We build welding equipment and sell it through dealers, who put together small robot cells for farm machinery, furniture and exhaust shops. They keep asking us for an arm of our own, so I want a floor-mounted, six-axis robot arm dressed for arc welding. Plan on 1,500 a year. The arm should cost us no more than 9,000 euros to make, without cabinet and wire feeder.

It carries 6 kg and reaches 1378 mm from the waist axis to the wrist centre. The wrist has to hold 11.8, 9.8 and 5.9 N m on roll, bend and twist. Speed: at least 150 degrees a second on the three big axes and 340 on the wrist. The waist should turn 150 degrees each way, and the elbow needs 200 degrees of travel, to work close in as well as far out. It should come back to a point within 0.1 mm. With its dress it has to stay under 160 kg for the dealers' hoists, and the forearm may be 180 mm wide at most, or it won't get into frames. It stands on four M16 anchors on a 260 mm square, and the tool face is ISO 9409-1-40-4-M6.

Our feeder rides on the arm: 4.2 kg, four M6 threads on 130 x 100 mm. Our cabinet has six 200 V servo amplifiers and 24 V brake outputs. Dealers also want a dozen signal wires and two 5 bar air lines up at the elbow. The shops are full of spatter and grinding dust. Welding current must never find its way through the arm, a torch that hits something must stop the robot, and after six months switched off it must still know where it stands.

**Design reasoning**

## What 6 kg at full stretch asks of the joints

The links are 150 mm forward to the shoulder, 570 mm to the elbow, then 640 mm along and 155 mm across to the wrist centre: 150 + 570 + √(640² + 155²) = 1378 mm.

The bend moment of 9.8 N m puts the 6 kg 0.17 m ahead of the wrist centre, so 1.40 m from the shoulder. With estimated masses, the level arm loads the shoulder with 9.81 × (18 × 0.25 + 23 × 0.67 + 12 × 1.07 + 6 × 1.40) = 404 N m. The terms are lower arm, elbow with feeder, forearm with wrist, and payload. The same sum about the elbow gives 130 N m. The waist lifts nothing, but it swings about 51 kg m².

## Where the motors sit

| Choice | Taken | Alternative | Why it loses |
|---|---|---|---|
| Elbow drive | Motor and reducer on the elbow | Parallelogram rod from the shoulder | It would save 6.8 kg × 9.81 × 0.57 m = 38 N m for the motor alone, but it locks when its links line up. Travel stays under 180°, and 200° is asked |
| Lower arm | Single-sided | Fork | Reducer and motor are 119 + 167 = 286 mm long on the shoulder axis. A fork must straddle them and needs a second bearing |
| Bend and twist motors | Crosswise in the forearm | Behind the elbow, with nested tubes to the wrist | The two motors cost only 0.9 kg × 9.81 × (0.49 + 0.39) m = 7.8 N m at the elbow. Long tubes with their own bearings and gears cost more money |
| Base | Iron | Aluminium | No motor carries the base, so lightness there would only help the hoist, and iron is cheaper |

The crosswise motors are 92 mm long and fit between belt trays 96 mm apart. With its covers the forearm is 160 mm wide. The price is a harness that has to cross the roll axis.

## Drives, joint by joint

| Axis | Need, N m | Motor and ratio | Rated / peak, N m | °/s |
|---|---|---|---|---|
| Waist | acceleration only | 450 W, 121:1 | 275 / 700 | 150 |
| Shoulder | 404, and 19 for a torch cable | 850 W, 121:1 | 412 / 1000 | 160 |
| Elbow | 130, and 10 for a torch cable | 450 W, 121:1 | 167 / 400 | 170 |
| Roll | 11.8 | 100 W, 80:1 | 19 / 43 | 340 |
| Bend | 9.8, and 1 for the wrist itself | 100 W, 100:1 | 16 / 37 | 340 |
| Twist | 5.9 | 100 W, 50:1 | 7 / 23 | 520 |

A 450 W motor gives 2.84 × 121 = 344 N m before losses, too little for the shoulder. The 850 W motor gives 652, so there the reducer sets the limit. At 170°/s the elbow motor turns at 3,430 of its 3,500 rpm, which leaves almost no room for a higher ratio at that speed. The waist reaches full speed in about 0.2 s.

The main axes get bought cycloidal reducers with built-in angular-contact bearings. These are to carry the single-sided arm without an outboard bearing, once their moment rating is checked against the waist's 700 N m peak, which tilts the shoulder's. The wrist gets strain-wave sets. Two cycloidal sizes serve the three main axes, until the shoulder's larger one makes a third, and three motor types serve all six, which helps the cost.

Ten M10 screws join the shoulder reducer to the lower arm. At 38 kN each and 0.15 friction they hold 0.15 × 38 × (6 × 55 + 4 × 35) = 2,680 N m against the 1,000 N m peak. Hardened washers keep the pressure on the aluminium to 173 MPa, near the cast alloy's yield, but the peak needs only 14 kN a screw.

## Stops

Software limits act first. At the waist a cast dog meets a sleeved 20 mm steel pin, which bears the drive's peak: 700 N m / 0.171 m = 4.1 kN, or at most 261 MPa at its root, under the 345 MPa yield. In a full-speed overrun the arm alone carries about 170 J. The soft pin is to take that by bending, and is then drawn and renewed; the rotor's energy and the motor's push are still to be added. The shoulder's lug meets polyurethane buffers 2° past either end of its range. Whether they absorb an overrun is to be worked out.

## Wires past turning joints

Motor and encoder wires, 16 signal wires and two air hoses make a 19 mm harness. At the waist it lies in a 580 mm upright U inside the base, in the 110 mm between floor and head, and rolls along a lined wall. From the head it runs in a sleeve along the lower arm, under a steel guard, to the elbow.

An 8 mm wrist harness crosses the roll in one open loop, 495 mm long, round a plastic drum. A slip ring would remove the loop, but adds a costly wearing part to power and encoder lines.

## Keeping the weld out of the arm

The torch stands on a phenolic holder whose two sets of screws never meet, and the feeder stands on plastic bushes. A sprung collision sensor opens the stop circuit. Lip seals and O-rings close the gears, and gaskets close the belt trays.

## Pieces and processes at 1,500 a year

| Pieces | Material | Process | What it asks of the shape |
|---|---|---|---|
| Base | Cast iron | Sand cast, milled | Draft, 3 mm stock on faces |
| Head, lower arm, elbow housing, forearm, wrist body | Aluminium A356, T6 | Sand cast on cores, milled | Openings that carry the cores |
| Side and rear covers | Aluminium A380 | Die cast | 1 to 3° draft, thin even walls |
| Input pinions | 16MnCr5 | Turned, hobbed, hardened, bore ground | Neck behind the teeth |
| Shafts, trunnions, tool flange | Steel C45 | Turned, drilled | Round forms |
| Flange housing, input cap, pulleys | Aluminium 6061-T6 | Turned, then milled or drilled | Round forms |
| Guards, brackets, plates | DC01, S235, S355 | Laser cut, some bent; louvre cover punched | Flat blanks |
| Gaskets | NBR | Rule die | One thickness |
| Buffers, stop sleeve | TPU | Cut from tube | Plain rings |
| Tool holder; coil drum | Phenolic laminate; acetal | Turned | Round forms |

The castings beyond the shoulder are aluminium because it has no torque left for iron, and the head shares their alloy. Sand cores give them closed, stiff sections without costly dies. The covers are open shells, and 3,000 side covers a year pay for a die. On each main axis the reducer's and the motor's seats are cut in one clamping, so the pinion runs true to the crank gears.

## Assembly and service

The head, with its reducer, is bolted to the base from below. Waist motor, shoulder drive and lower arm follow, then the elbow with its drive, the roll drive and the forearm with its finished wrist. The harness is led on link by link, the covers close, and the welding dress goes on last. The side covers open onto the belts, and the motor plates have slots for tensioning. Each gear has its own grease inlet and outlet. A lithium cell behind the connector plate keeps the encoders alive.

## Check against the brief

| Target | Verdict |
|---|---|
| 6 kg at 1378 mm | Missed by 3% on rated torque: a torch cable's 15 N hang 1.26 m out and add 19 N m, so the shoulder needs 423 of its 412 N m. That is far below the 1,000 N m peak, but the masses are estimates, and the reducer's life is to be tested |
| Wrist moments | Met: 19, 16 and 7 N m rated |
| 150 and 340°/s | Met: 150 at the slowest main axis, 340 at the wrist |
| Waist ±150°, elbow 200° | Met: ±170° and 245° |
| Return within 0.1 mm | To be tested |
| Under 160 kg | Met: 137 kg with dress, estimated |
| Forearm 180 mm | Met: 160 mm |
| Anchors, tool face | Met: 18 mm holes on a 260 mm square; four M6 on a 40 mm circle |
| Feeder | Met: four holes on 130 × 100 mm |
| Cabinet | Voltages met: 200 V motors, 24 V brakes. Open question to the buyer: do the amplifiers give 7.1 A, peak 17 A, and read the encoders? |
| Signals and air | Met: 16 wires, two lines for 5 bar |
| Six months off | Met by calculation: a 2.4 Ah cell at 6 × 20 µA lasts 20,000 h |
| Welding current kept out | Insulated at torch and feeder; to be tested |
| Torch crash | Sensor fitted; stop to be tested |
| Spatter and dust | To be tested; the elbow's rear cover needs a gasket, which isn't in the model yet |
| 9,000 euros | Not costed; iron base, sand castings, shared drives and short wrist trains serve it; drives and castings need quotes before release |

Weak spots:
- With 6 kg and a torch cable at full stretch, the shoulder is 3% over its rated torque. Before release it needs a larger reducer, which the 850 W motor can drive, rated above 423 N m with room for the estimated masses, and wider seats for it in head and lower arm.
- Only waist and shoulder have mechanical stops. Elbow and wrist rely on software limits. With a wrong encoder count the elbow could swing on toward someone and tear the harness, so it needs mechanical stops before release. Their place and cushioning are still to be worked out: the travel takes 245° round the elbow and the lower arm about 60°, which leaves 55° for a stop, close to where the harness enters. The roll needs a stop too, or an overrun tears its loop.
- At the end of the elbow's travel the harness flexes as on an estimated 40 mm, where 44 is usual. It needs more free length there, or less travel: 200° is asked, 245° drawn.
- The roll loop is sensitive to its length. Both harnesses need endurance runs.
- A torch reaches further than its clamp, so each torch gets its own software limits, which the dealer enters in the controller before the first run.

The model still has the smaller shoulder reducer with its seats and the tight harness at the elbow, and lacks the elbow's and the roll's mechanical stops and the rear cover's gasket.

design.py (build123d, millimetres) builds the pieces and their assembly, and ends with product, the parts list, where each made piece names the folder of its shop programs. Its other words: bodies: what moves as one, the first standing still; joins: how the copies of a body hold; joints: a tree, each at 0 in the pose drawn; couples: gears, screws, belts and cables; order: each copy with the way it comes from, and how far; show: about six seconds of the product at work; stands: false if it is held, hung or bolted down; mounted: what a wall, door or bench holds; yearly: how many are made in a year; spec: the ratings, loads, sizes and flows of such a product; drives: what moves each axis; tools: tool points with their payload; harnesses: wires and cables with their ends, holds and runs, cut to length. Part 1 of 5:

FILE: design.py
"""Six-axis industrial robot arm, 6 kg payload and 1378 mm reach, dressed for arc welding."""
import math
from collections import defaultdict, namedtuple
from contextlib import contextmanager
from functools import cache

from build123d import *


UP, DOWN, FRONT, REAR, FAR, NEAR = (0, 0, 1), (0, 0, -1), (1, 0, 0), (-1, 0, 0), (0, 1, 0), (0, -1, 0)

# Axes
SHOULDER_X, SHOULDER_Z, ARM_LENGTH, ELBOW_OFFSET, FOREARM_LENGTH, FLANGE_X = 150, 450, 570, 155, 640, 95
WAIST, LEAN, DIP, ROLL, BEND = -16, -34.5, 10.5, 15, 28
RANGES = {"waist": (-170, 170), "shoulder": (-90, 155), "elbow": (-160, 85), "roll": (-180, 180), "bend": (-135, 135), "twist": (-360, 360)}
PAYLOAD_KG, WRIST_MOMENTS = 6, {"roll": 11.8, "bend": 9.8, "twist": 5.9}  # N m

# Shop standards
DRAFT, STOCK, LEAD_IN = 1.2, 3, 0.5  # casting draft, machining stock, chamfer on seats
EDGE_BREAK = 0.3  # on the castings' cut edges that a hand meets; they stand square here
SLIP, LARGE_SLIP = 0.03, 0.1  # what a pilot is under its bore, below and above 100 mm
MESH_SLIP = 0.02  # the same for a main motor and its reducer; with both seats cut in one clamping, the pinion runs within 0.03 of the axis
PRESS, LARGE_PRESS = 0.01, 0.02  # what a ball bearing's seat is under its ring, below and above 30 mm
CLAMP_GAP, NIP = 0.5, 0.08  # left under a flange that clamps a crossed roller bearing's ring; and where a shim is picked for it
MARK_D, MARK_DEPTH = 2, 1  # home marks
RING_CORD, RING_DEPTH, RING_GROOVE = 2, 1.5, 2.7  # O-rings between faces, squeezed 25%
GASKET_T, GASKET_GAP = 1, 0.8  # flat gaskets, free and squeezed
PITCH = {3: 0.5, 4: 0.7, 5: 0.8, 6: 1, 8: 1.25, 10: 1.5, 12: 1.75}
CLEAR = {3: 3.4, 4: 4.5, 5: 5.5, 6: 6.6, 8: 9, 10: 11}
CAP_HEAD = {3: (5.5, 2.5), 4: (7, 3), 5: (8.5, 4), 6: (10, 5), 8: (13, 6), 10: (16, 8), 12: (18, 10)}  # ISO 4762: head, key
BUTTON_HEAD = {3: (5.7, 2), 4: (7.6, 2.5), 5: (9.5, 3), 6: (10.5, 4)}  # ISO 7380
DOWEL_L = {4: 10, 6: 12, 8: 20}  # pressed in to half their length
DOWELS = {4: "Clamp pin", 6: "Dowel"}  # ISO 2338
# A reducer is centred by its pilot, and only clocked by its dowel: a diamond pin, with its two lands along the bolt circle.
# Its hole may lie 0.15 mm (case) or 0.2 mm (carrier) nearer to the axis or further from it
DIAMOND_PINS, DIAMOND_PLAY, DIAMOND_LAND, DIAMOND_ANGLE = {6: "Case dowel", 8: "Carrier dowel"}, 0.05, 1, 60
DIAMOND_PRESS = 0.018  # the shank is p6, in a hole reamed H7
COLLAR_OVER, COLLAR_T, COLLAR_SEAT = 1.5, 1.8, 2  # the pin's collar lies in a counterbore, where the reducer shuts it in
CARRIER_WASHER = (10.5, 20, 2)  # ISO 7089, 300 HV: 173 MPa on the lower arm at 38 kN a screw
EARTH_SCREW, TOOTHED_WASHER, TERMINAL_T = 4, (4.3, 8, 0.5), 1  # DIN 6798 A, pressed flat

# Two-stage cycloidal reducers; heights run from the output face toward the motor
Cycloidal = namedtuple("Cycloidal", "size output pilot flange pcd screw front back length pin_circle pin throw module carrier_screws dowel motor")
BIG = Cycloidal(40, 135, 160, 190, 175, 8, 16, 38, 62, 132, 6, 1.25, 1, ((55, 68), (55, 90), (55, 112), (35, 73), (35, 107)), (55, 30), 119)
SMALL = Cycloidal(20, 105, 124, 145, 135, 6, 14, 32, 54, 104, 5, 1, 0.8, ((38, 58), (38, 90), (38, 122)), (42, 28), 111)
RING_PINS, PINION_TEETH, CRANK_TEETH, CASE_SCREWS = 40, 18, 54, 16
MAIN_RATIO = 1 + RING_PINS * CRANK_TEETH // PINION_TEETH
CENTRE_RING, CRANK_RING = 30, 17  # bores of the O-rings on the output face

# Strain-wave component sets
Wave = namedtuple("Wave", "size d width pcd screws pitch_d cup boss boss_pcd boss_screw boss_screws bore hub pilot", defaults=[0])
WAVE_17 = Wave(17, 60, 6.5, 54, 12, 43.2, 21.5, 27, 19, 5, 6, 10, 12.5)
FLAT_17 = Wave(17, 60, 5, 54, 8, 43.2, 7.5, 27, 19.5, 4, 8, 11, 10)  # the short cup
WAVE_14 = Wave(14, 50, 6, 44, 8, 35.6, 17.5, 23, 17, 4, 6, 11, 11, 38)
WAVE_BOSS_T, WAVE_PILOT_L = 3, 2
ROLL_RATIO, BEND_RATIO, TWIST_RATIO = 80, 100, 50

# AC servo motors with brake and absolute encoder
Servo = namedtuple("Servo", "square pilot pcd screw plate frame brake encoder encoder_d collar shoulder shaft tip key end_screw seal")
SERVO_450 = Servo(130, 110, 145, 8, 12, 88, 27, 32, 76, 22, 10, 19, 29, 5, 5, (22, 35, 7))
SERVO_850 = SERVO_450._replace(frame=108)
SERVO_100 = Servo(60, 50, 70, 4, 6, 48, 22, 22, 40, 12, 12, 8, 24, 2, 3, (12, 20, 4))
PINION_HUB_D, PINION_HUB, PINION_STEP, PINION_BORE, PINION_LENGTH, PINION_FACE = 32, 21, (24, 24), 20, 46, 8

# Base
FOOT, FOOT_T, ANCHOR_PITCH, ANCHOR_D = 300, 20, 260, 18
DRUM_R, DRUM_TOP, BASE_WALL, BASE_FLOOR = 158, 127, 8, 20
PEDESTAL_R, PEDESTAL_TOP, PEDESTAL_T = 76, 92, 18
BOX_X, BOX_W, BOX_TOP, TOWER_X, TOWER_W, TOWER_TOP = -258, 200, 118, -212, 144, 168
PANEL_T = 4
PANEL_X = BOX_X - GASKET_GAP - PANEL_T
PANEL_SCREWS = [(side * y, z) for side in (-1, 1) for y, z in ((87, 14), (87, 105), (58, 155), (30, 14))]
SOCKETS = [(39, 98), (-39, 98)]  # power, encoders; size 10 B heavy-duty housings, 57 over their levers
SOCKET_CUTOUT, SOCKET_SCREWS, SOCKET_LEVER, SOCKET_EARTH = (35, 60), (32, 83), 57, (-25, 14)
AIR_INLETS, AIR_D = [(-41, 36), (-65, 36)], 12
TRAY_Y, TRAY_Z, TRAY_W, TRAY_L, TRAY_LEG, TRAY_T = 36, 31, 72, 76, 18, 1.5
BOARD_L, BOARD_W, BOARD_T, BOARD_X, BOARD_HOLES = 36, 66, 1.6, 55, (28, 58)
EARTH_BOLT, FOOT_DOWELS, FOOT_DOWEL_D = (-192, 70, BOX_TOP - 1.5), [(-100, 137, 0), (100, 137, 0)], 12
BASE_EARTHS = [(-228, side * 10, 133) for side in (1, -1)]  # on a pad behind the sockets
DRAIN_FOOT, DRAIN_PLUG, DRAIN_D, DRAIN_RIB = (0, 62, BASE_FLOOR / 2), 12, 10.2, 22  # the waist's old grease leaves under the reducer
DRAIN_SPOT_D, DRAIN_SPOT_DEPTH = 16, 6.5  # a spot face square to the drain's slanted leg, inside the O-ring
LOOP_PORT, LOOP_PORT_D = (0, 1.5 - DRUM_R, 46), 7  # plugged; grease for the harness's loop
# The head's dog meets the waist stop 1.3 degrees past either end of the range. The pin bears the drive's peak, 4.1 kN;
# an overrun at full speed and reach, 170 J, bends it 20 degrees at 12 kN. It is a slip fit behind a set screw, and is drawn
# by the M8 thread in its top through a notch in the head's ring, with the waist at -90 degrees
WAIST_STOP_R, STOP_PIN_D, STOP_PIN_ROOT, SLEEVE_D, SLEEVE_BORE, SLEEVE_L = 171, 20, 50, 30, 19, 50
DOG_R, DOG_W, DOG_Z, DOG_ROOM = (160, 181), 22, 110, 3
STOP_NOTCH_W, STOP_SCREW_Z = 80, 38

# Turning head; outlines are (x, z, corner radius)
RING_R, RING_Z, RING_TOP = 180, PEDESTAL_TOP + BIG.back, 154
HEAD_NEAR, HEAD_FAR, SHROUD_FAR, HEAD_WALL = 108, 97, 64, 9
HEAD_BODY = [(-142, 140, 0), (154, 140, 0), (154, 416, 0), (-88, 416, 45), (-124, 315, 150)]
HEAD_ROOM = [(-131, 154, 8), (143, 154, 8), (143, 405, 8), (-81, 405, 34), (-113, 313, 140)]
SHROUD = [(36, 280, 0), (140, 280, 0), (226, 318, 45), (264, 405, 110), (264, 560, 48), (36, 560, 100)]
SHROUD_ROOM = [(47, 292, 8), (138, 292, 8), (218, 327, 34), (253, 407, 100), (253, 549, 37), (47, 549, 89)]
SHROUD_PAD = [(60, 500, 0), (174, 500, 0), (174, 572, 7), (104, 572, 40), (60, 530, 0)]
PAD_ROOM = [(62, 500, 4), (163, 500, 4), (163, 561, 6), (108, 561, 29), (62, 517, 4)]
FEED_RIB, FEED_RIB_W = [(72, 58, 0), (98, 58, 0), (98, 82, 20), (86, 108, 0), (72, 108, 0)], 26  # radius and height on a reducer's barrel
PLINTH_X, PLINTH_TOP, PLINTH_NEAR, PLINTH_FAR = 174, 210, 78, 110
DUCT_X, DUCT_W, DUCT_Y, DUCT_TOP = 20, 104, 166, 284
EXIT_TILT, EXIT_AT, EXIT_PLATE, EXIT_SCREWS, EXIT_T = 30, (DUCT_X, -140, 230), (92, 100), (64, 64), 3
DUCT_COVER_T, EXIT_STEP, EXIT_HOLE_D = 2, 5, 64  # the conduit's plate lies on a larger cover
EXIT_WAY = (0, -math.cos(math.radians(EXIT_TILT)), math.sin(math.radians(EXIT_TILT)))
LOUVRE_X, LOUVRE_Z, LOUVRE_Y, LOUVRE_T, LOUVRE_FLANGE = (-135, -33), (156, 278), -160, 1.2, 50
LOUVRE, LOUVRE_GRID, LOUVRE_AT = (33, 9, 4), (38, 13, 2, 7), (-78, 215)
LOUVRE_POSTS = [(-120, 168), (-114, 268)]
HEAD_EARTH = (-112, -HEAD_NEAR - 2, 225)  # under the louvre cover
LIFTING_BOSS, REAR_LIFTING_BOSS, LIFTING_Y = (94, 178), (-51, 372), 146  # four M12 points, before and behind the mass centre
# A lug on the lower arm meets a polyurethane buffer 2 degrees past either end of the shoulder's range
STOP_R, STOP_Y, STOP_PAST, LUG_X, LUG_Y = 192, -84, 2, (-6, 20), -68
STOP_ROOM, STOP_ROOM_Y = [(-17, -11, 5), (17, -11, 5), (17, -40, 0), (-17, -55, 0)], (-64, 2)  # the front buffer's block is solid only under the buffer
STOP_SCREW, BUFFER_D, BUFFER_BORE, BUFFER_L = 12, 44, 17, 30  # stretched over a seated screw head
SWITCH_HOLES = [(112, 36), (112, 48), (117, -46), (119, -55), (119, -64), (168, -95), (181, -129)]  # radius, angle: plugged threads for an overtravel switch
RIM_PLUG_ANGLES = (-32, -19)  # plugged threads for a zone switch's cam
# The harness crosses the waist in one upright U, which rolls along the drum's lined wall at half the head's speed. Its lower leg
# lies on the floor and its upper leg under the head, 88 mm apart, and each ends in a saddle with two screws
LOOP_R, LOOP_ANGLES, LOOP_LENGTH, TRUNK_D, SADDLE_W = (114, 120), (220, 236), 580, 19, 16
TROUGH_R, LINER_R, LINER_T, WALL_LINER_Z = DRUM_R - BASE_WALL - 2, (90, 134), 2, (BASE_FLOOR + 11, DRUM_TOP)
DOOR_Y, DOOR_TOP, DOOR_ANGLE = (-80, 70), 97, 35  # the way from the rear box into the drum; the wall's liner leaves it open

# Lower arm; z runs from the shoulder to the elbow
SHOULDER_FACE, ELBOW_FACE = -120, -90  # the reducers' output faces
HUB_R, HUB_IN, HUB_OUT, TOP_HUB_R, TOP_HUB_IN, TOP_HUB_OUT = 107, -111, -144, 80, -78, -118
ARM_PARTING, ARM_WALL, TOP_HUB_T = -113, 8, 17
ARM_BOSS = (14, 44, 286, 322, -82)  # x, z and top of the pad on its inner side
ARM_PLAN = [(105, -8, 0), (100, 32, 100), (62, 110, 160), (47, 415, 600), (62, 570, 0)]  # half width, z, radius
GUARD_Z, GUARD_Y, GUARD_SLOPE, GUARD_LENGTH, GUARD_T = 68, -201, 3, 348, 2
GUARD_WAY = (0, -math.cos(math.radians(GUARD_SLOPE)), math.sin(math.radians(GUARD_SLOPE)))
GUARD_SCREWS = [(side * x, s) for side in (-1, 1) for x, s in ((50, 46), (39, 338))]
ARM_CORE_HOLES, CORE_HOLE_D, CORE_PLUG_T = [(0, -118, 144), (0, -118, 250), (0, -106, 350), (0, -88, 450)], 38, 6
ARM_EARTH = (24, HUB_OUT - 5, 305)  # under the guard
ARM_CLIPS, CONDUIT_X, CONDUIT_D = (150, 350), -12, 29
# Each end of the conduit is packed solid with tape and stands in a gland. Four screws squeeze a rubber insert from 16 to 14 long
# between two shoulders; it closes 1 mm on the conduit and holds about 600 N
GLAND_D, GLAND_L, GLAND_NECK, GLAND_GRIP, GLAND_OUTSIDE, GLAND_PCD = 38, 14, 33, 1, 54, 46

# Elbow housing; the origin is on the elbow axis and x runs along the forearm
ELBOW_HUB_R, ELBOW_NEAR, WEB_Y, ELBOW_WALL = 85, -76, 60, 7
BARREL_R, BARREL_REAR, BARREL_FRONT, BULKHEAD_X, CHAMBER_X = 68, -62, 131, 19, (36, 112)
ELBOW_WEB = [(-78, -22, 0), (83, 0, 0), (72, 70, 20), (116, 84, 22), (116, 150, 0), (-58, 150, 0), (-58, 88, 12), (-102, 66, 22)]
CONDUIT_ENTRY, REAR_OPENING_D, REAR_OPENING_W = (88, -68, 112), 106, 102
PAD_Y, CLAMP_PAD_R, CLAMP_PAD_ANGLE, CLAMP_PITCH = 73, 92, 136, 26  # two threads for the user's cable clamp
REAR_COVER_L, REAR_COVER_PCD, COVER_WALL = 50, 122, 3
ROLL_SPLINE_X, ROLL_BEARING, ROLL_SEAL, ROLL_SHAFT_D = 22.5, (70, 100, 13), (28, 40, 7), 28
RETAINER_X, RETAINER_T, RETAINER_PCD = 133, 9, 125  # the bearing stands proud of the barrel, and centres its retainer
RETAINER_SEAL, CLAMP_RING_PCD, CLAMP_RING_T = (80, 95, 5), 46, 10
MOTOR_FLANGE_D, MOTOR_FLANGE_PCD, MOTOR_FLANGE_ANGLES, MOTOR_FLANGE_RING = 88, 78, [25, 155, 205, 335], 63
LEAD_HOLE, LEAD_HOLE_D, BRANCH_D, WRIST_LEADS_D = (22, 135), 15, 10, 8  # radius and angle; the wrist motors' plugs pass the hole
# The wrist harness crosses the roll in one open loop between the bulkhead and the drum's cheek, of 1.7 to 2.7 turns at a mean pitch of 18 mm or more
COIL_DRUM_D, COIL_DRUM_X, DRUM_CHEEK, COIL_TIE, SEAL_BOSS_D = 34, (57, 95), (88, 3), (27, 225), 58  # the tie: radius and angle
DRUM_PIN_X, DRUM_PIN_D, DRUM_PIN_L = 65, 4, 32
USER_SOCKET, USER_D, AIR_OUTLETS = (0, 44), 12, [(-44, -12), (44, -12)]  # on the rear cover
MOTOR_LEAD_HOLE, SHOULDER_LEAD_HOLE, PLUG_HOLE_D, MOTOR_LEADS_D = (84, WEB_Y, 106), (8, HEAD_FAR, 356), 24, 7  # the encoder's M12 plug passes

# Forearm and wrist; the origin is the wrist centre
ROOT_X, ROOT_R, ROOT_T, ROOT_PILOT, ROOT_PCD = -477, 58, 20, 66, 100
ROOT_ANGLES = [45 + 90 * k + side * 13 for k in range(4) for side in (-1, 1)]
NECK = [(-460, 86, 86, 42.5), (-420, 86, 85, 42), (-380, 88, 84, 40), (-340, 98, 83, 32), (-296, 112, 82, 16)]  # x, width, height, corner
BOX_R, BOX_LENGTH, BOX_Y, FOREARM_WALL, RIB_W = 42, 288, 59, 6, 28
CHEEKS, CHEEK_BOSSES = (-46, 44), (-39, 35.5)  # the cheeks' inner faces and the ends of their bosses, near and far
NOSE = [(-122, 43, 0), (-73, 11, 0), (-73, 4, 0), (-64, 4, 0)]
COVER_DEPTH, COVER_SCREW_R, COVER_RIM = 20, 37.5, 6
TRAY_FLOOR, TRAY_R, TRAY_FRONT = 48, 33, -96
BEND_MOTOR_X, TWIST_MOTOR_X, MOTOR_WINDOW = -150, -250, (68, 63)
FOREARM_ROOM, FOREARM_EARTH = TRAY_FLOOR - 8, (-297, TRAY_FLOOR, -6)  # half its inner width; the stud in the far belt tray
RAIL_SCREWS = [(x, TRAY_FLOOR + 2, 21) for x in (-294, -208)]
MOTOR_PLATE, MOTOR_PLATE_SCREWS = (96, 62, 4), (82, 36)
BELT_PITCH, BELT_W, PULLEY_TEETH, PULLEY_L, PULLEY_FACE, PULLEY_FLANGE = 5, 9, 20, 12.5, 10, 36  # HTD 5M
PULLEY_D, GROOVE_D, GROOVE_DEPTH, WASHER_D, WASHER_T = 30.7, 3.3, 2.2, 13, 1.5
PULLEY_Y = TRAY_FLOOR + SERVO_100.shoulder
TRUNNION_D, TRUNNION_FLANGE, TRUNNION_PCD, TRUNNION_T, CHEEK_T = 56, 68, 62, 8, 8
BEND_HUB_Y, BEND_SPLINE_Y, CAP_FLOOR = 21, 39.5, 47  # the bend gear in the far cheek
CAP_D, CAP_FLATS, CAP_PCD, CAP_T = 75, 65, 68, 10
BEND_BEARING, SHAFT_BEARING, FLANGE_BEARING, FLANGE_SEAL = (50, 65, 7), (8, 16, 5), (30, 55, 10), (37, 47, 4)
# The bend shaft runs on either side of its wave generator, 27.5 mm apart. The belt's 40 N put 62 N on the 698 (C 1.9 kN)
# and 22 N on the 684 (C 0.64 kN): 85,000 and 72,000 hours at the full 5,667 rpm.
CAP_BEARING, TAIL_BEARING, TAIL_BEARING_Y = (8, 19, 6), (4, 9, 4), 23
TRUNNION_SEALS, TRUNNION_SHIM_T = ((TRUNNION_D, 70, 4), (FLAT_17.d, 70, 4)), 0.5  # outside the wrist's bearings, near and far
KEEPER_D, KEEPER_PCD, KEEPER_T, SHIM_T = 34, 26, 1, 1
INPUT_SEAL, SEAL_SLEEVE_L = SERVO_100.seal, 4.5  # between each greased gear and its dry belt
MITRE_MODULE, MITRE_TEETH, MITRE_FRONT, SPACER_D = 1.25, 20, 9, 10.5
KEYED_HUB_D = 12  # the hubs' noses on the 8 mm shafts, with a wall over their keyways (DIN 6885)
HUB_CHAMFER = (KEYED_HUB_D - SPACER_D) / 2  # so that a nose bears on a bearing's inner ring alone
MITRE_BACK = MITRE_FRONT + PULLEY_L
TWIST_SPLINE_X = MITRE_BACK + 2 * SHAFT_BEARING[2] + WAVE_14.hub
WRIST_R, NOSE_R, NOSE_X, FLANGE_BEARING_X, HOUSING_X, HOUSING_PCD = 41, 39, 53, 62, 78, 68
WRIST_SIDES = (CHEEK_BOSSES[0] + 1, CHEEK_BOSSES[1] - 1)
TRUNNION_SHOULDERS = [abs(y) - seal[2] for y, seal in zip(WRIST_SIDES, TRUNNION_SEALS)]  # from the wrist centre outward, as are the bearings' floors
BEND_BEARING_FLOORS = [y - TRUNNION_SHIM_T - BEND_BEARING[2] for y in TRUNNION_SHOULDERS]
WRIST_PORTS, HOUSING_ANGLES = [(8, 0, 38), (44, 0, 33)], [90 * k + a for k in range(4) for a in (30, 60)]
TOOL_PCD, TOOL_PILOT, TOOL_RECESS, TOOL_DOWEL = 40, 50, 25, 6  # ISO 9409-1-40-4-M6

# Welding dress
HOLDER_D, HOLDER_L, TORCH_CLAMP, TORCH_D = 58, 14, (30, 24, 34), 16
SENSOR_D, SENSOR_END, SENSOR_STUB = 55, 38, 52  # the torch's collision sensor, from the tool flange
SENSOR_PCD, SENSOR_ANGLES, SENSOR_SEAT = 44, [-14, 14, 166, 194], 26
CLAMP_PIN_X, CLAMP_PIN_D = -7.5, 4  # keeps the torch clamp from turning
BRACKET_Z, BRACKET_TILT, BRACKET_X, BRACKET_Y, BRACKET_T, BRACKET_SKIRT, BRACKET_TAB = 225, 8, (26, 296), 68, 3, 32, 46
BRACKET_SCREWS = [(46, -21), (100, -21)]
FEEDER_X, FEEDER_SCREWS = 195, (130, 100)
FEEDER_HOLE_D, INSULATOR_D, INSULATOR_T = 9, 18, 2  # the feeder stands on insulating bushes
ROD_D, ROD_AT, ROD_STRAIGHT, ROD_DROOP, ROD_BEND, ROD_REACH = 8, (-25, 13), 26, 24, 40, 303
ROD_SOCKET_D, ROD_SOCKET_L = 16, 40
ROD_SEAT, ROD_PIN_X, ROD_PIN_D = 20, 6, 3
ROD_SWING = -77  # its bend is turned aside, clear of the torch clamp wherever the wrist stands
GAS_AT = (-46, 30)
CABLE_ARM, CABLE_ARM_T = [(115, 208, 4), (111, 234, 4), (30, 224, 20), (-108, 178, 4), (-108, 164, 4), (-162, 110, 4), (-150, 98, 4), (-96, 156, 10), (36, 198, 20)], 6
HOSE_D, HOSE_SCREW, HOSE_SLOPE = 14, (-134, 126), 60  # the wire conduit's clamp on the cable arm


# ---------------------------------------------------------------- Places and features

def plane(at, way):
    """The plane through a point, square to a direction."""
    return Plane(origin=at, x_dir=FAR if abs(Vector(way).X) > 0.9 else FRONT, z_dir=way)


def on(at, way=UP, spin=0):
    return plane(at, way).location * Rot(0, 0, spin)


def point(place, x=0, y=0, z=0):
    return (place * Pos(x, y, z)).position


def heading(place, way=UP):
    return point(place, *way) - place.position


def polar(r, angle):
    return r * math.cos(math.radians(angle)), r * math.sin(math.radians(angle))


def circle_of(at, way, pcd, count, start=0):
    """A bolt circle; count may be a list of angles."""
    angles = [start + 360 * k / count for k in range(count)] if isinstance(count, int) else count
    return [point(on(at, way), *polar(pcd / 2, a)) for a in angles]


def corners_of(at, way, length, width):
    return [point(on(at, way), i * length / 2, j * width / 2) for i, j in ((1, 1), (-1, 1), (-1, -1), (1, -1))]


def shifted(points, way, by):
    return [Vector(p) + Vector(way) * by for p in points]


def rectangle(x0, x1, y0, y1, r=0):
    return [(x0, y0, r), (x1, y0, r), (x1, y1, r), (x0, y1, r)]


def mirrored(half):
    return half + [(-x, y, r) for x, y, r in reversed(half)]


def outline(corners):
    """A face from (x, y, radius) corners."""
    if sum(a[0] * b[1] - b[0] * a[1] for a, b in zip(corners, corners[1:] + corners[:1])) < 0:
        corners = corners[::-1]
    with BuildSketch() as sketch:
        Polygon(*[c[:2] for c in corners], align=None)
        for x, y, r in corners:
            if r:
                fillet(sketch.vertices().sort_by_distance((x, y, 0))[0], r)
    return sketch.face()


def disc(x, y, r):
    return Face(Wire.make_circle(r, Plane((x, y, 0))))


def drawn(shape, parting, *reaches, edge=0, draft=DRAFT):
    """An outline drawn out from a parting plane with draft, one way or both, its end edges rounded."""
    face = parting * (outline(shape) if isinstance(shape, list) else shape)
    edges = edge if isinstance(edge, tuple) else (edge, edge)
    with BuildPart() as lug:
        for reach, r in zip(reaches, edges):
            side = face if reach > 0 else -face
            extrude(side, abs(reach), taper=draft)
            if r:
                fillet(lug.faces().sort_by(Axis(parting.origin, side.normal_at()))[-1].edges(), r)
    return lug.part


def blend(casting, r):
    """Fillets the inside corners that the last feature made."""
    faces, corners = [(face, set(face.edges())) for face in casting.faces()], []
    for edge in casting.edges(Select.NEW):
        normals = [face.normal_at(edge @ 0.5) for face, rim in faces if edge in rim]
        if len(normals) == 2 and normals[0].get_angle(normals[1]) > 12 and casting.part.is_inside(edge @ 0.5 + (normals[0] - normals[1]).normalized() * 0.3):
            corners.append(edge)
    fillet(corners, r)


def slab(corners, sketch_plane, start, end):
    return Solid.extrude(sketch_plane.offset(start) * outline(corners), sketch_plane.z_dir * (end - start))


def spun(profile, place=Location()):
    """A solid of revolution from (radius, height) points."""
    points = [(r, 0, z) for k, (r, z) in enumerate(profile) if (r, z) != profile[k - 1]]
    return place * Solid.revolve(Face(Wire.make_polygon(points)), 360, Axis.Z)


def stepped(place, start, *steps):
    """Cylinders end to end: a start height, then (diameter, end height) for each."""
    profile = [(0, start)]
    for d, end in steps:
        profile += [(d / 2, profile[-1][1]), (d / 2, end)]
    return spun(profile + [(0, profile[-1][1])], place)


# Machined features. A piece lists them by the side that the tool comes from.
Facing = namedtuple("Facing", "at length width depth")  # an open face
Pocket = namedtuple("Pocket", "at length width depth corner", defaults=[12])  # at: the middle of its floor
Seat = namedtuple("Seat", "at d depth cored fit lead_in", defaults=[0, False, True])  # round; cored: the hole that is there before; fit: H7
BackSeat = namedtuple("BackSeat", "at d depth through")  # faced from behind, through a bore
Spigot = namedtuple("Spigot", "at d depth shoulder")
Keyseat = namedtuple("Keyseat", "at length width depth")
Groove = namedtuple("Groove", "at bore")  # in a face, for an O-ring
CARBIDE_POINT, JIG_POINT = 140, 118  # drill points
Holes = namedtuple("Holes", "at d depth kind point", defaults=["drill", CARBIDE_POINT])  # at: their mouths; kind: drill, tap, ream or sink (flat floor)


def tapped(at, d, depth):
    return Holes(at, d, depth, "tap")


def spot_faces(at, way, d, depth=STOCK + 1):
    return Holes(shifted(at, way, depth), d, depth, "sink")


def dowel_hole(at, d):
    return Holes([at], d, DOWEL_L[d] / 2 + 1, "ream")


def diamond_seat(at, d):
    return [Holes([at], d + COLLAR_OVER + 0.5, COLLAR_SEAT, "sink"), Holes([at], d, COLLAR_SEAT + d + 1, "ream")]


def grease_outlet(at, depth):
    """Drilled from the rear, for an M8 plug."""
    mouth = shifted([at], REAR, 1)
    return [tapped(mouth, 8, 12), Holes(mouth, 6.8, depth, point=JIG_POINT)]


def earth_point(at):
    """In bare, machined metal, for a ring terminal on a toothed washer."""
    return tapped(at, EARTH_SCREW, 10)


def home_mark(at, way, tip=JIG_POINT):
    """One of two dots that stand in line at an axis's zero. They find the motor's turn, and its encoder gives the rest."""
    return Holes(shifted([at], way, 1), MARK_D, MARK_DEPTH + 1, point=tip)


def pilot_hole(holes):
    """Diameter and depth of the drill."""
    if holes.kind == "tap":
        return round(holes.d - PITCH[holes.d], 1), holes.depth + 2.5 * PITCH[holes.d]
    return (holes.d - 0.2, holes.depth + 1) if holes.kind == "ream" else (holes.d, holes.depth)


def removed_by(cut, way):
    if isinstance(cut, Holes):
        r, (core, deep) = cut.d / 2, pilot_hole(cut)
        tip = 0 if cut.kind == "sink" else core / 2 / math.tan(math.radians(cut.point / 2))
        return [spun([(0, 0), (r, 0), (r, -cut.depth), (core / 2, -cut.depth), (core / 2, -deep), (0, -deep - tip)], on(p, way)) for p in cut.at]
    place = on(cut.at, way)
    if isinstance(cut, (Facing, Pocket, Keyseat)):
        corner = cut.corner if isinstance(cut, Pocket) else 0.499 * min(cut.length, cut.width) * isinstance(cut, Keyseat)
        return [slab(rectangle(-cut.length / 2, cut.length / 2, -cut.width / 2, cut.width / 2, corner), Plane(place), 0, cut.depth)]
    if isinstance(cut, Groove):
        return [spun([(r, z) for r, z, _ in rectangle(cut.bore / 2, cut.bore / 2 + RING_GROOVE, -RING_DEPTH, 0)], place)]
    r = cut.d / 2
    if isinstance(cut, BackSeat):
        return [stepped(place, -cut.depth, (cut.d, 0))]
    if isinstance(cut, Spigot):
        return [spun([(r, 0), (cut.shoulder / 2, 0), (cut.shoulder / 2, cut.depth), (r - LEAD_IN, cut.depth), (r, cut.depth - LEAD_IN)], place)]
    lead = LEAD_IN * (cut.fit and cut.lead_in)
    return [spun([(0, 0), (r, 0), (r, cut.depth - lead), (r + lead, cut.depth), (0, cut.depth)], place)]


def machine(*operations):
    """Cuts the listed features from the part that is being built."""
    for way, cuts in (side for sides in operations for side in sides.items()):
        for cut in cuts:
            add(removed_by(cut, way), mode=Mode.SUBTRACT)


# A turned piece: where it starts along z, then (diameter, end) for each step outside and inside.
Turned = namedtuple("Turned", "start outside inside edge", defaults=[(), 0.3])


def contour(shape, inside=False):
    """The (radius, z) points of a turned piece's outside or bore, with a chamfer on each edge that stands out."""
    steps, sign = (shape.inside, -1) if inside else (shape.outside, 1)
    points, z = [], shape.start
    for k, (d, end) in enumerate(steps):
        r, c, drilled = d / 2, shape.edge * (d > 0), inside and d < 15
        before = c * (k == 0 or not drilled and sign * (d - steps[k - 1][0]) > 2 * c)
        after = c * (k == len(steps) - 1 or not drilled and sign * (d - steps[k + 1][0]) > 2 * c)
        points += [(r - sign * before, z), (r, z + before), (r, end - after), (r - sign * after, end)]
        z = end
    return list(dict.fromkeys(points))


def turned(shape):
    return spun(contour(shape) + (contour(shape, True) or [(0, shape.start), (0, shape.outside[-1][1])])[::-1])


def keyway(d, width, start, end):
    """In a hub, toward +x."""
    return slab(rectangle(0, d / 2 + width / 2, -width / 2, width / 2), Plane.XY, start, end)


def gear_face(module, teeth, backlash=0.06):
    """Involute teeth, 20 degrees, one of them on +x."""
    pitch, pressure = module * teeth / 2, math.radians(20)
    base, root, tip = pitch * math.cos(pressure), pitch - 1.25 * module, pitch + module

    def half(r):
        roll = math.acos(min(base / r, 1))
        return math.degrees((math.pi * module / 2 - backlash) / (2 * pitch) + math.tan(pressure) - pressure - math.tan(roll) + roll)

    radii = sorted({root, max(base, root), pitch, pitch + module / 2, tip})
    flanks = [(r, -half(r)) for r in radii] + [(r, half(r)) for r in reversed(radii)]
    return Face(Wire.make_polygon([polar(r, a + 360 * k / teeth) for k in range(teeth) for r, a in flanks]))


def bent(path, t, sketch_plane, start, end):
    """Sheet bent at right angles along a path of its outer face, turning left, inner radius t."""
    ways = [(Vector(b) - Vector(a)).normalized() for a, b in zip(path, path[1:])]
    lefts = [Vector(-w.Y, w.X) * t for w in ways]
    inner = [Vector(p) + a + b for p, a, b in zip(path, [Vector()] + lefts, lefts + [Vector()])]
    radii = [0] + [t] * (len(path) - 2) + [0]
    return slab([(*p, 2 * r) for p, r in zip(path, radii)] + [(p.X, p.Y, r) for p, r in zip(inner, radii)][::-1], sketch_plane, start, end)


BASE = Location()
HEAD = Rot(0, 0, WAIST)
ARM = HEAD * Pos(SHOULDER_X, 0, SHOULDER_Z) * Rot(0, LEAN, 0)
ELBOW = ARM * Pos(0, 0, ARM_LENGTH) * Rot(0, DIP - LEAN, 0)
FOREARM = ELBOW * Pos(FOREARM_LENGTH, 0, ELBOW_OFFSET) * Rot(ROLL, 0, 0)
WRIST = FOREARM * Rot(0, BEND, 0)
WAIST_CASE, WAIST_CARRIER = on((0, 0, PEDESTAL_TOP)), on((0, 0, PEDESTAL_TOP), UP, 90)
SHOULDER_CASE, SHOULDER_CARRIER = on((SHOULDER_X, SHOULDER_FACE, SHOULDER_Z), FAR), on((0, SHOULDER_FACE, 0), FAR, 30)
ELBOW_CASE, ELBOW_CARRIER = on((0, ELBOW_FACE, 0), FAR), on((0, ELBOW_FACE, ARM_LENGTH), FAR)
ROLL_AXIS, ALONG_X, ALONG_Y = on((0, 0, ELBOW_OFFSET), FRONT), on((0, 0, 0), FRONT), on((0, 0, 0), FAR)
GUARD = on((0, GUARD_Y, GUARD_Z), GUARD_WAY)
BRACKET = Pos(0, 0, BRACKET_Z) * Rot(0, -BRACKET_TILT, 0)


def carrier_screws(unit, place, z=0):
    return [point(place, *polar(r, a + turn), z) for turn in (0, 180) for r, a in unit.carrier_screws]


def case_screws(unit, place, z):
    return circle_of(point(place, z=z), heading(place), unit.pcd, CASE_SCREWS, 180 / CASE_SCREWS)


def carrier_dowel(unit, place):
    return point(place, *polar(*unit.dowel))


def case_dowel(unit, place):
    return point(place, unit.pcd / 2, 0, unit.back)


def spline_screws(wave, at, way=UP):
    return circle_of(at, way, wave.pcd, wave.screws, 180 / wave.screws)


def boss_screws(wave, at, way=UP):
    return circle_of(at, way, wave.boss_pcd, wave.boss_screws)


def motor_screws(motor, place, z=0):
    return circle_of(point(place, z=z), heading(place), motor.pcd, 4, 45)


def crank_radius(unit):
    return unit.module * (PINION_TEETH + CRANK_TEETH) / 2


def carrier_rings(unit, place):
    """Bore and place of the O-ring round each opening in a reducer's output face."""
    return [(CENTRE_RING, place)] + [(CRANK_RING, place * Pos(side * crank_radius(unit), 0)) for side in (1, -1)]


def ring_seats(unit, place):
    return [Seat(point(at, z=-RING_DEPTH), bore + 2 * RING_CORD, RING_DEPTH) for bore, at in carrier_rings(unit, place)]


MOTOR_RING_SEAT = SERVO_450.pilot + 2 * RING_GROOVE


def clip_reach(d):
    """From a P-clip's bundle to its screw."""
    return d / 2 + 8


def saddle_screws(place, z=0):
    return [point(place, side * clip_reach(TRUNK_D), 0, z) for side in (-1, 1)]


# ---------------------------------------------------------------- Castings: a skin, less its cores, then machined

def panel_outline(inset, r, tower_inset=None):
    tower = TOWER_W / 2 - (tower_inset or inset)
    return mirrored([(BOX_W / 2 - inset, inset, r), (BOX_W / 2 - inset, BOX_TOP - inset, r), (tower, BOX_TOP - inset, r), (tower, TOWER_TOP - inset, r)])


PANEL_OPENING = panel_outline(22, 8, 13)


@cache
def base_skin():
    floor = Plane.XY.offset(-STOCK)
    with BuildPart() as skin:
        add(drawn(disc(0, 0, DRUM_R), floor, DRUM_TOP + 2 * STOCK))
        add(drawn(rectangle(BOX_X - 5, -100, -BOX_W / 2 - 2, BOX_W / 2 + 2, 9), floor, BOX_TOP + STOCK, edge=4))
        blend(skin, 6)
        add(drawn(rectangle(BOX_X - 5.5, TOWER_X + 2, -TOWER_W / 2 - 3, TOWER_W / 2 + 3, 9), floor, TOWER_TOP + STOCK, edge=4))
        blend(skin, 6)
        add(drawn(rectangle(-FOOT / 2, FOOT / 2, -FOOT / 2, FOOT / 2, 20), floor, FOOT_T + STOCK, edge=2))
        blend(skin, 4)
        add(drawn(rectangle(135, WAIST_STOP_R + 22, -28, 28, 14), floor, DRUM_TOP - SLEEVE_L + 2 * STOCK))  # rib under the waist stop
        blend(skin, 6)
        inner, outer, low = DOG_R[0] - DOG_ROOM, DOG_R[1] + DOG_ROOM, DOG_Z - DOG_ROOM
        add(spun([(inner, low), (outer, low), (outer + 1, DRUM_TOP), (inner - 1, DRUM_TOP)]), mode=Mode.SUBTRACT)  # the dog's way over the rear box
    return skin.part


@cache
def base_cores():
    top, ceiling = DRUM_TOP + 40, DOG_Z - DOG_ROOM - BASE_WALL
    with BuildPart() as trough:
        with BuildSketch(Plane.XZ):
            add(outline([(0, top, 0), (TROUGH_R - 1, top, 0), (TROUGH_R, DRUM_TOP, 0), (TROUGH_R, BASE_FLOOR, WALL_LINER_Z[0] - BASE_FLOOR), (PEDESTAL_R + 1, BASE_FLOOR, 13),
                         (PEDESTAL_R, PEDESTAL_TOP + 2 * STOCK, 0), (BIG.output / 2 - STOCK, PEDESTAL_TOP + 2 * STOCK, 0),
                         (BIG.output / 2 - 2 * STOCK, PEDESTAL_TOP + STOCK, 0), (0, PEDESTAL_TOP + STOCK, 0)]))
        revolve(axis=Axis.Z)
    with BuildPart() as box:
        add(slab(panel_outline(BASE_WALL + 2, 6), Plane.YZ, BOX_X + 14, TOWER_X - BASE_WALL - 2))
        add(slab(rectangle(-BOX_W / 2 + BASE_WALL, BOX_W / 2 - BASE_WALL, BASE_WALL + 1, BOX_TOP - BASE_WALL, 6), Plane.YZ, BOX_X + 14, -100))
        add(stepped(BASE, 0, (2 * DRUM_R, ceiling), (2 * (DOG_R[1] + DOG_ROOM + BASE_WALL), TOWER_TOP)), mode=Mode.SUBTRACT)
        add(slab(rectangle(*DOOR_Y, BASE_FLOOR + 1, DOOR_TOP, 12), Plane.YZ, -180, -100))  # for the harness and for a hand
        add([stepped(on(at, FRONT), -2, (16, 8)) for at in BASE_EARTHS], mode=Mode.SUBTRACT)
        add(slab(PANEL_OPENING, Plane.YZ, BOX_X - 12, BOX_X + 16))
    under = PEDESTAL_TOP - PEDESTAL_T - STOCK
    hollow = spun([(0, -30), (PEDESTAL_R - 8, -30), (PEDESTAL_R - 7, -STOCK), (PEDESTAL_R - 9, under - 2), (PEDESTAL_R - 11, under), (0, under)])
    rib = slab([(-8, under + 4, 0), (PEDESTAL_R, under + 4, 0), (PEDESTAL_R, -STOCK, 0), (50, -STOCK, 0)], Plane.YZ, -DRAIN_RIB / 2, DRAIN_RIB / 2)
    return [trough.part + box.part, hollow - rib]


BASE_SADDLE = Rot(0, 0, LOOP_ANGLES[0]) * Pos(LOOP_R[0], 0, BASE_FLOOR)
LINER_SCREWS = circle_of((0, 0, 0), UP, 2 * LINER_R[0] + 16, [105, 165])  # where the loop's lower leg never lies
WAIST_STOP = Vector(WAIST_STOP_R, 0, DRUM_TOP - SLEEVE_L)
DRAIN_HEAD, DRAIN_MOUTH = Vector(0, 0, PEDESTAL_TOP - RING_DEPTH), Vector(0, DRUM_R - 1, DRAIN_FOOT[2])
DRAIN_WAY = (DRAIN_HEAD - Vector(DRAIN_FOOT)).normalized()
DRAIN_SPOT = Seat(DRAIN_HEAD - DRAIN_WAY * DRAIN_SPOT_DEPTH, DRAIN_SPOT_D, 2 * DRAIN_SPOT_DEPTH)
BASE_JIG_CUTS = {DOWN: [Holes(corners_of((0, 0, 0), UP, ANCHOR_PITCH, ANCHOR_PITCH), ANCHOR_D, FOOT_T + 8)],  # for M16 anchors
                 NEAR: [tapped(shifted([LOOP_PORT], NEAR, 1), 6, 12)],
                 FRONT: [tapped([(WAIST_STOP_R + 22, 0, STOP_SCREW_Z)], 6, 15)],
                 FAR: [tapped([DRAIN_MOUTH + Vector(FAR)], DRAIN_PLUG, 16), Holes([DRAIN_MOUTH], DRAIN_D, DRAIN_MOUTH.Y - DRAIN_FOOT[1] + 4)],
                 tuple(DRAIN_WAY): [Holes([DRAIN_SPOT.at], DRAIN_D, (DRAIN_SPOT.at - Vector(DRAIN_FOOT)).length)]}
BASE_CUTS = {
    DOWN: [Facing((-38, 0, 0), 468, 324, STOCK),
           spot_faces(carrier_screws(BIG, WAIST_CARRIER, -PEDESTAL_T), DOWN, 18),
           tapped(saddle_screws(BASE_SADDLE, -BASE_FLOOR) + LINER_SCREWS, 5, BASE_FLOOR + 2),
           Holes(FOOT_DOWELS, FOOT_DOWEL_D, FOOT_T + 2, "ream")],
    UP: [Seat((0, 0, DRUM_TOP), 2 * DRUM_R + 4, STOCK + 1, 2 * DRUM_R - 30),
         Seat((0, 0, PEDESTAL_TOP + 3), 2 * PEDESTAL_R + 6, STOCK + 1, 120),
         Seat((0, 0, PEDESTAL_TOP), BIG.output, 3, fit=True),
         *ring_seats(BIG, WAIST_CARRIER),
         Pocket(WAIST_STOP + Vector(5, 0, 0), 42, 80, SLEEVE_L + 1),
         spot_faces([EARTH_BOLT], UP, 14),
         Holes(carrier_screws(BIG, WAIST_CARRIER), CLEAR[10], PEDESTAL_T + STOCK + 1),
         *diamond_seat(carrier_dowel(BIG, WAIST_CARRIER), 8),
         Holes([WAIST_STOP], STOP_PIN_D, STOP_PIN_ROOT, "ream"), tapped([EARTH_BOLT], 6, 9)],
    REAR: [Facing((BOX_X, 0, TOWER_TOP / 2), BOX_W + 10, TOWER_TOP + 6, 7),
           spot_faces(BASE_EARTHS, REAR, 18), earth_point(BASE_EARTHS),
           tapped([(BOX_X, y, z) for y, z in PANEL_SCREWS], 5, 10)]}
BASE_MARKS = {UP: [home_mark((-DOG_R[1] - DOG_ROOM - 4, 0, BOX_TOP), UP)]}


@cache
def make_base():
    with BuildPart() as base:
        add(base_skin())
        add(base_cores(), mode=Mode.SUBTRACT)
        machine(BASE_CUTS, {tuple(DRAIN_WAY): [DRAIN_SPOT]}, BASE_JIG_CUTS, BASE_MARKS)
    return base.part


def eased(corners, r):
    """The same outline with its sharp corners rounded."""
    return [(x, y, radius or r) for x, y, radius in corners]


def stop_seat(angle, x, way):
    """Where a buffer stands, for the lug's face at x to meet it at that angle of the shoulder."""
    return Pos(SHOULDER_X, STOP_Y, SHOULDER_Z) * Rot(0, angle, 0) * on((x, 0, STOP_R), way) * Pos(0, 0, -BUFFER_L)


def stop_outline(seat, *corners):
    """Corners given across and above a buffer's seat, as the head's x and z."""
    return [(point(seat, 0, across, above).X, point(seat, 0, across, above).Z, r) for across, above, r in corners]


STOP_SEATS = [stop_seat(RANGES["shoulder"][0] - STOP_PAST, LUG_X[0], FRONT), stop_seat(RANGES["shoulder"][1] + STOP_PAST, LUG_X[1], REAR) * Rot(0, -DRAFT, 0)]
STOP_BLOCK = STOP_SEATS[1] * Pos(-STOP_Y, 0)  # the front buffer stands square on its block's drafted face, which starts here at the parting


@cache
def head_skin():
    side = Plane.XZ
    with BuildPart() as ring:
        add(stepped(BASE, RING_Z - 10, (2 * RING_R, RING_TOP + 5)))
        add(drawn(rectangle(-200, 200, RING_Z - 6, RING_TOP), side, RING_R + 5, -RING_R - 5), mode=Mode.INTERSECT)
        notch = mirrored([(STOP_NOTCH_W / 2, WAIST_STOP_R - SLEEVE_D / 2 - 2, 12), (STOP_NOTCH_W / 2 + 1, RING_R + 5, 0)])  # the stop pin's way out
        add(slab(notch, Plane.XY, RING_Z - 10, RING_TOP + 5), mode=Mode.SUBTRACT)
    with BuildPart() as duct:
        add(drawn(rectangle(DUCT_X - DUCT_W / 2, DUCT_X + DUCT_W / 2, RING_TOP - 12, DUCT_TOP, 8), side.offset(90), DUCT_Y - 90, edge=3))
        split(bisect_by=plane(EXIT_AT, EXIT_WAY), keep=Keep.BOTTOM)
    with BuildPart() as skin:
        add(drawn(eased(HEAD_BODY, 14), side, HEAD_NEAR, -HEAD_FAR, edge=(6, 10)))
        add(drawn(eased(SHROUD, 32), side, HEAD_NEAR, -SHROUD_FAR, edge=(6, 26)))
        blend(skin, 6)
        add(drawn(eased(SHROUD_PAD, 8), side, HEAD_NEAR - 12, -42, edge=4))
        blend(skin, 6)
        add(drawn(rectangle(100, PLINTH_X, RING_TOP - 12, PLINTH_TOP, 12), side, PLINTH_NEAR, -PLINTH_FAR, edge=8))
        blend(skin, 4)
        add(drawn([(60, 142, 8), (124, 142, 8), (112, 200, 14), (60, 218, 8)], side, 130, -130, edge=4))
        add(drawn(disc(*LIFTING_BOSS, 19), side, LIFTING_Y, -LIFTING_Y, edge=2))
        blend(skin, 6)
        add(duct.part)
        blend(skin, 4)
        add(ring.part)
        for x, z in LOUVRE_POSTS:
            add(drawn(disc(x, z, 7.5), side.offset(HEAD_NEAR - 6), -LOUVRE_Y - HEAD_NEAR + 7))
        add(drawn(disc(HEAD_EARTH[0], HEAD_EARTH[2], 7.5), side.offset(HEAD_NEAR - 6), 10))
        add(drawn(rectangle(-DOG_R[1], -DOG_R[0], DOG_Z, RING_Z + 16, 3), side, DOG_W / 2, -DOG_W / 2))
        add(drawn(stop_outline(STOP_SEATS[0], (-30, 0, 6), (60, 0, 0), (60, 20, 0), (-42, 20, 0)), side.offset(56), 60, draft=0), mode=Mode.SUBTRACT)
        add(drawn(stop_outline(STOP_BLOCK, (-28, 0, 5), (28, 0, 5), (28, -28, 3), (-28, -52, 3)), side, HEAD_NEAR - 1, -12, edge=2))
    return skin.part


@cache
def head_prints():
    """Where the core comes out of the skin: over the waist motor, round the shoulder motor, both reducer bores, the vent and the conduit's exit."""
    side = Plane.XZ
    below = stepped(BASE, 80, (BIG.pilot - 2 * STOCK, RING_Z)) & drawn(rectangle(-99, 99, 90, 140), side, 90, -90)
    return [drawn(rectangle(-72, 68.5, 380, 590, 6), side, 61, -76),
            drawn(rectangle(SHOULDER_X - 78, SHOULDER_X + 78, SHOULDER_Z - 78, SHOULDER_Z + 78, 16), side.offset(-20), -80),
            drawn(disc(SHOULDER_X, SHOULDER_Z, BIG.flange / 2 - 2), side.offset(-SHOULDER_FACE - BIG.back + STOCK), 55),
            drawn(rectangle(-102, -42, 185, 255, 10), side.offset(90), 45),
            drawn(disc(DUCT_X, EXIT_AT[2] - 4, EXIT_HOLE_D / 2), side.offset(100), 80), below]

@cache
def head_cores():
    side, seat = Plane.XZ, BIG.motor + STOCK
    with BuildPart() as duct:
        add(drawn(rectangle(DUCT_X - DUCT_W / 2 + 10, DUCT_X + DUCT_W / 2 - 10, RING_TOP + 8, DUCT_TOP - 10, 8), side.offset(80), DUCT_Y - 90))
        split(bisect_by=plane(EXIT_AT, EXIT_WAY).offset(-11), keep=Keep.BOTTOM)
    with BuildPart() as core:
        add(drawn(HEAD_ROOM, side, HEAD_NEAR - HEAD_WALL, HEAD_WALL - HEAD_FAR, edge=4))
        add(drawn(SHROUD_ROOM, side, HEAD_NEAR - HEAD_WALL, HEAD_WALL + 4 - SHROUD_FAR, edge=(4, 6)))
        add(drawn(rectangle(110, PLINTH_X - 11, RING_TOP + 1, PLINTH_TOP - 11, 7), side, PLINTH_NEAR - 10, -80, edge=4))
        add(drawn(PAD_ROOM, side, 52, -32, edge=3))
        add(drawn(stop_outline(STOP_BLOCK, *STOP_ROOM), side.offset(-STOP_ROOM_Y[1]), STOP_ROOM_Y[1] - STOP_ROOM_Y[0]))
        add(duct.part)
        add(head_prints()[:2])
        for case in (WAIST_CASE, SHOULDER_CASE):  # a barrel round each reducer, with the motor's pad on its end
            add(stepped(case, 20, (198, 64), (180, 74), (158, seat - 20)), mode=Mode.SUBTRACT)
            add(slab(rectangle(-66, 66, -66, 66, 14), Plane(case), seat - 26, seat), mode=Mode.SUBTRACT)
            for angle in range(45, 360, 90):  # a rib under each corner of the pad, so that pad and flange are fed as one while they freeze
                add(case * Rot(0, 0, angle) * slab(FEED_RIB, Plane.XZ, -FEED_RIB_W / 2, FEED_RIB_W / 2), mode=Mode.SUBTRACT)
        add(spun([(0, 16), (118, 16), (118, 22), (111, 28), (111, 50), (97, 62), (0, 62)], SHOULDER_CASE), mode=Mode.SUBTRACT)  # 15 of wall round the shoulder reducer's flange
        for angle in (70, 115, 160):
            add(SHOULDER_CASE * Rot(0, 0, angle) * slab([(90, 16, 0), (146, 16, 0), (96, 63, 0), (90, 63, 0)], Plane.XZ, -HEAD_WALL / 2, HEAD_WALL / 2), mode=Mode.SUBTRACT)
        add(slab(rectangle(-16, 16, 150, 186, 8), side, -100, -50), mode=Mode.SUBTRACT)  # carries the waist's grease inlet
        add(slab(rectangle(SHOULDER_OUTLET.X, SHOULDER_X, SHOULDER_OUTLET.Z - 9, SHOULDER_OUTLET.Z + 9, 3), side, 27, 60), mode=Mode.SUBTRACT)  # and the shoulder's outlet
        add(slab(stop_outline(STOP_SEATS[0], (-42, 12, 0), (40, 12, 0), (40, -26, 6), (-42, -26, 6)), side, 62, HEAD_NEAR), mode=Mode.SUBTRACT)
        for y, way, length in ((-HEAD_NEAR, FAR, 32), (HEAD_FAR, NEAR, 20)):  # the waist motor passes the far one
            add(stepped(on((REAR_LIFTING_BOSS[0], y, REAR_LIFTING_BOSS[1]), way), 0, (30, length)), mode=Mode.SUBTRACT)
        for case in (WAIST_CASE, SHOULDER_CASE):
            add(stepped(case, 30, (BIG.pilot - 2 * STOCK, BIG.length), (140, seat - 30), (SERVO_450.pilot - 2 * STOCK, seat + 2)))
        add(head_prints()[2:])
    return [core.part]


def drive_seats(case):
    """The reducer's seat, and the motor's seat and face, all cut from the reducer's side."""
    return [Seat(point(case, z=BIG.back + CASE_SEAT), BIG.pilot, CASE_SEAT, 138, True),
            Seat(point(case, z=BIG.motor + 4), SERVO_450.pilot, 35, SERVO_450.pilot - 2 * STOCK, True),
            BackSeat(point(case, z=BIG.motor), 168, 6, SERVO_450.pilot),
            BackSeat(point(case, z=BIG.motor - RING_DEPTH), MOTOR_RING_SEAT, 6, SERVO_450.pilot)]


HEAD_SADDLE = Rot(0, 0, LOOP_ANGLES[1]) * Pos(LOOP_R[1], 0, RING_Z) * Rot(180, 0, 0)
WAIST_INLET, HEAD_GATE_X, HARNESS_HOLE = (0, HEAD_FAR - 1, 174), 130, (-105, -66)
SHOULDER_OUTLET = Vector(SHOULDER_X - 80, -37, SHOULDER_Z + 55)  # high in the room behind the reducer, reached over the waist motor
MOTORS_CLIP = on((-72, HEAD_FAR - HEAD_WALL, 300), NEAR, 90)  # holds the branch to the waist's and the shoulder's motor
REAR_LIFTING_POINTS = [(REAR_LIFTING_BOSS[0], y, REAR_LIFTING_BOSS[1]) for y in (-HEAD_NEAR, HEAD_FAR)]
CASE_SEAT = BIG.length + 3 - BIG.back
LOUVRE_SEATS = [(x, LOUVRE_Y + LOUVRE_T, z) for x, z in LOUVRE_POSTS]
SWITCH_SEATS = [point(on((SHOULDER_X, -HEAD_NEAR, SHOULDER_Z), NEAR), *polar(r, a)) for r, a in SWITCH_HOLES]
RIM_PLUGS = {(*polar(1, a), 0): [(*polar(RING_R, a), (RING_Z + RING_TOP) / 2)] for a in RIM_PLUG_ANGLES}
HEAD_CUTS = {
    DOWN: [Seat((HEAD_GATE_X, 0, RING_Z - 4), 36, RING_Z - DOG_Z + STOCK),  # takes off the gate
           Facing((16, 0, RING_Z), 2 * RING_R - 28, 2 * RING_R + 4, 7),
           Pocket((16 - DOG_R[0], 0, RING_Z), 30, 80, 7), *[Pocket((-163, side * (DOG_W / 2 + 53), RING_Z), 48, 104, 7) for side in (1, -1)],  # round the dog
           *drive_seats(WAIST_CASE),
           Seat((*HARNESS_HOLE, RING_TOP + 4), 44, RING_TOP + 4 - RING_Z),  # the harness rises here
           tapped(case_screws(BIG, WAIST_CASE, BIG.back), 8, 15),
           *diamond_seat(case_dowel(BIG, WAIST_CASE), 6),
           tapped(saddle_screws(HEAD_SADDLE), 5, 12)],
    NEAR: [Seat(point(SHOULDER_CASE, z=BIG.back), BIG.flange + 2, HEAD_NEAR + SHOULDER_FACE + BIG.back + 1, BIG.pilot - 2 * STOCK),
           *drive_seats(SHOULDER_CASE),
           spot_faces(LOUVRE_SEATS + [HEAD_EARTH], NEAR, 22), earth_point([HEAD_EARTH]),
           tapped(case_screws(BIG, SHOULDER_CASE, BIG.back), 8, 15), *diamond_seat(case_dowel(BIG, SHOULDER_CASE), 6),
           tapped(SWITCH_SEATS, 8, 12),
           tapped(LOUVRE_SEATS, 5, 12),
           tapped([(LIFTING_BOSS[0], -LIFTING_Y, LIFTING_BOSS[1]), REAR_LIFTING_POINTS[0]], 12, 24)],
    FAR: [spot_faces([WAIST_INLET], FAR, 16),
          tapped(motor_screws(SERVO_850, SHOULDER_CASE, BIG.motor), 8, 15),
          tapped([WAIST_INLET], 6, 10), Holes([WAIST_INLET], 5, 30),
          Holes([SHOULDER_LEAD_HOLE], PLUG_HOLE_D, HEAD_WALL + 3), Holes([point(MOTORS_CLIP, clip_reach(BRANCH_D), 0, -HEAD_WALL)], CLEAR[5], HEAD_WALL + 3),
          tapped([(LIFTING_BOSS[0], LIFTING_Y, LIFTING_BOSS[1]), REAR_LIFTING_POINTS[1]], 12, 24)],
    UP: [tapped(motor_screws(SERVO_450, WAIST_CASE, BIG.motor), 8, 15)],
    **{way: [tapped(at, 6, 10)] for way, at in RIM_PLUGS.items()},
    EXIT_WAY: [tapped(corners_of(EXIT_AT, EXIT_WAY, *EXIT_SCREWS), 6, 13)],
    **{tuple(heading(seat)): [tapped([point(seat, z=1)], STOP_SCREW, 23)] for seat in STOP_SEATS}}
SHOULDER_MARK = 225  # degrees round the shoulder axis
HEAD_JIG_CUTS = {REAR: [*grease_outlet(SHOULDER_OUTLET, 44), home_mark((-DOG_R[1], 0, BOX_TOP + 4), REAR)],
                 NEAR: [home_mark(point(on((SHOULDER_X, -HEAD_NEAR, SHOULDER_Z), NEAR), *polar(HUB_R + 3, SHOULDER_MARK)), NEAR)]}


@cache
def make_turning_head():
    with BuildPart() as head:
        add(head_skin())
        add(head_cores(), mode=Mode.SUBTRACT)
        machine(HEAD_CUTS, HEAD_JIG_CUTS)
    return head.part


def dimple(at, d):
    return spun([(0, 0), (d / 2, 0), (d / 2 + 1, 30), (0, 30)], on(at, NEAR))


def carrier_ports(unit, carrier, depth):
    """Grease goes in at the centre. It leaves on the motor's side, and then, with that plug shut, at a crank."""
    return [point(carrier, x, 0, -depth) for x in (0, crank_radius(unit))]


HUB_SCREW_DEPTH, PORT_WALLS, PORT_POCKET = 12, (19, 26), (16, 6)
SHOULDER_PORTS, ELBOW_PORTS = carrier_ports(BIG, SHOULDER_CARRIER, PORT_WALLS[0]), carrier_ports(SMALL, ELBOW_CARRIER, PORT_WALLS[1])


@cache
def arm_skin():
    parting, top = Plane.XZ.offset(-ARM_PARTING), point(GUARD, 0, GUARD_LENGTH)
    flank = [(HUB_OUT + 12, -20, 0), (HUB_OUT - 22, 44, 120), (GUARD_Y, GUARD_Z, 0), (top.Y, top.Z, 0), (HUB_OUT - 4, 448, 25),
             (TOP_HUB_OUT + 2, 575, 0), (TOP_HUB_IN - 2, 575, 0), (TOP_HUB_IN - 2, 470, 150), (ARM_PARTING - 1, 290, 0), (ARM_PARTING - 1, -20, 0)]
    channel = [(105, -40, 0)] + [(x - ARM_WALL - 3, z, r) for x, z, r in ARM_PLAN[1:-1]] + [(50, 520, 0)]
    with BuildPart() as beam:
        add(drawn(mirrored(ARM_PLAN), parting, 95, -40))
        add(slab(flank, Plane.YZ, -120, 120), mode=Mode.INTERSECT)
    with BuildPart() as way:  # the conduit lies between two rails
        add(drawn(mirrored(channel), Plane.XZ.offset(210), -210 - HUB_OUT))
        for x, s in GUARD_SCREWS:
            add(drawn(disc(x, point(GUARD, x, s).Z, 8), Plane.XZ.offset(140), 75), mode=Mode.SUBTRACT)
    with BuildPart() as skin:
        add(beam.part)
        add(way.part, mode=Mode.SUBTRACT)
        add(drawn(disc(0, 0, HUB_R), parting, ARM_PARTING - HUB_OUT, ARM_PARTING - HUB_IN - STOCK, edge=(10, 0)))
        add(drawn(disc(0, ARM_LENGTH, TOP_HUB_R), parting, ARM_PARTING - TOP_HUB_OUT, ARM_PARTING - TOP_HUB_IN - STOCK, edge=(4, 0)))
        blend(skin, 4)
        add(drawn([(*polar(r, a), 3) for r, a in ((95, 12), (HUB_R + 4, 14), (HUB_R + 6, 28), (HUB_R + 9, 42), (95, 44))], parting, 16, edge=2))  # cam for the overtravel switch
        add(drawn(rectangle(LUG_X[0] - 0.5, LUG_X[1] + 0.5, STOP_R - BUFFER_D / 2, STOP_R + BUFFER_D / 2, 4), parting.offset(2), ARM_PARTING - 2 - LUG_Y, edge=3))
        add(drawn(rectangle(*ARM_BOSS[:4], 6), parting.offset(2), ARM_PARTING - 2 - ARM_BOSS[4], edge=4))
        add(drawn(disc(ARM_EARTH[0], ARM_EARTH[2], 7), Plane.XZ.offset(-HUB_OUT - 2), 9))
        add([dimple(at, 18) for at in SHOULDER_PORTS], mode=Mode.SUBTRACT)
        add(dimple(ELBOW_PORTS[0], 100), mode=Mode.SUBTRACT)
    return skin.part


@cache
def arm_prints():
    return [drawn(disc(x, z, CORE_HOLE_D / 2), Plane.XZ.offset(130), -85) for x, y, z in ARM_CORE_HOLES]
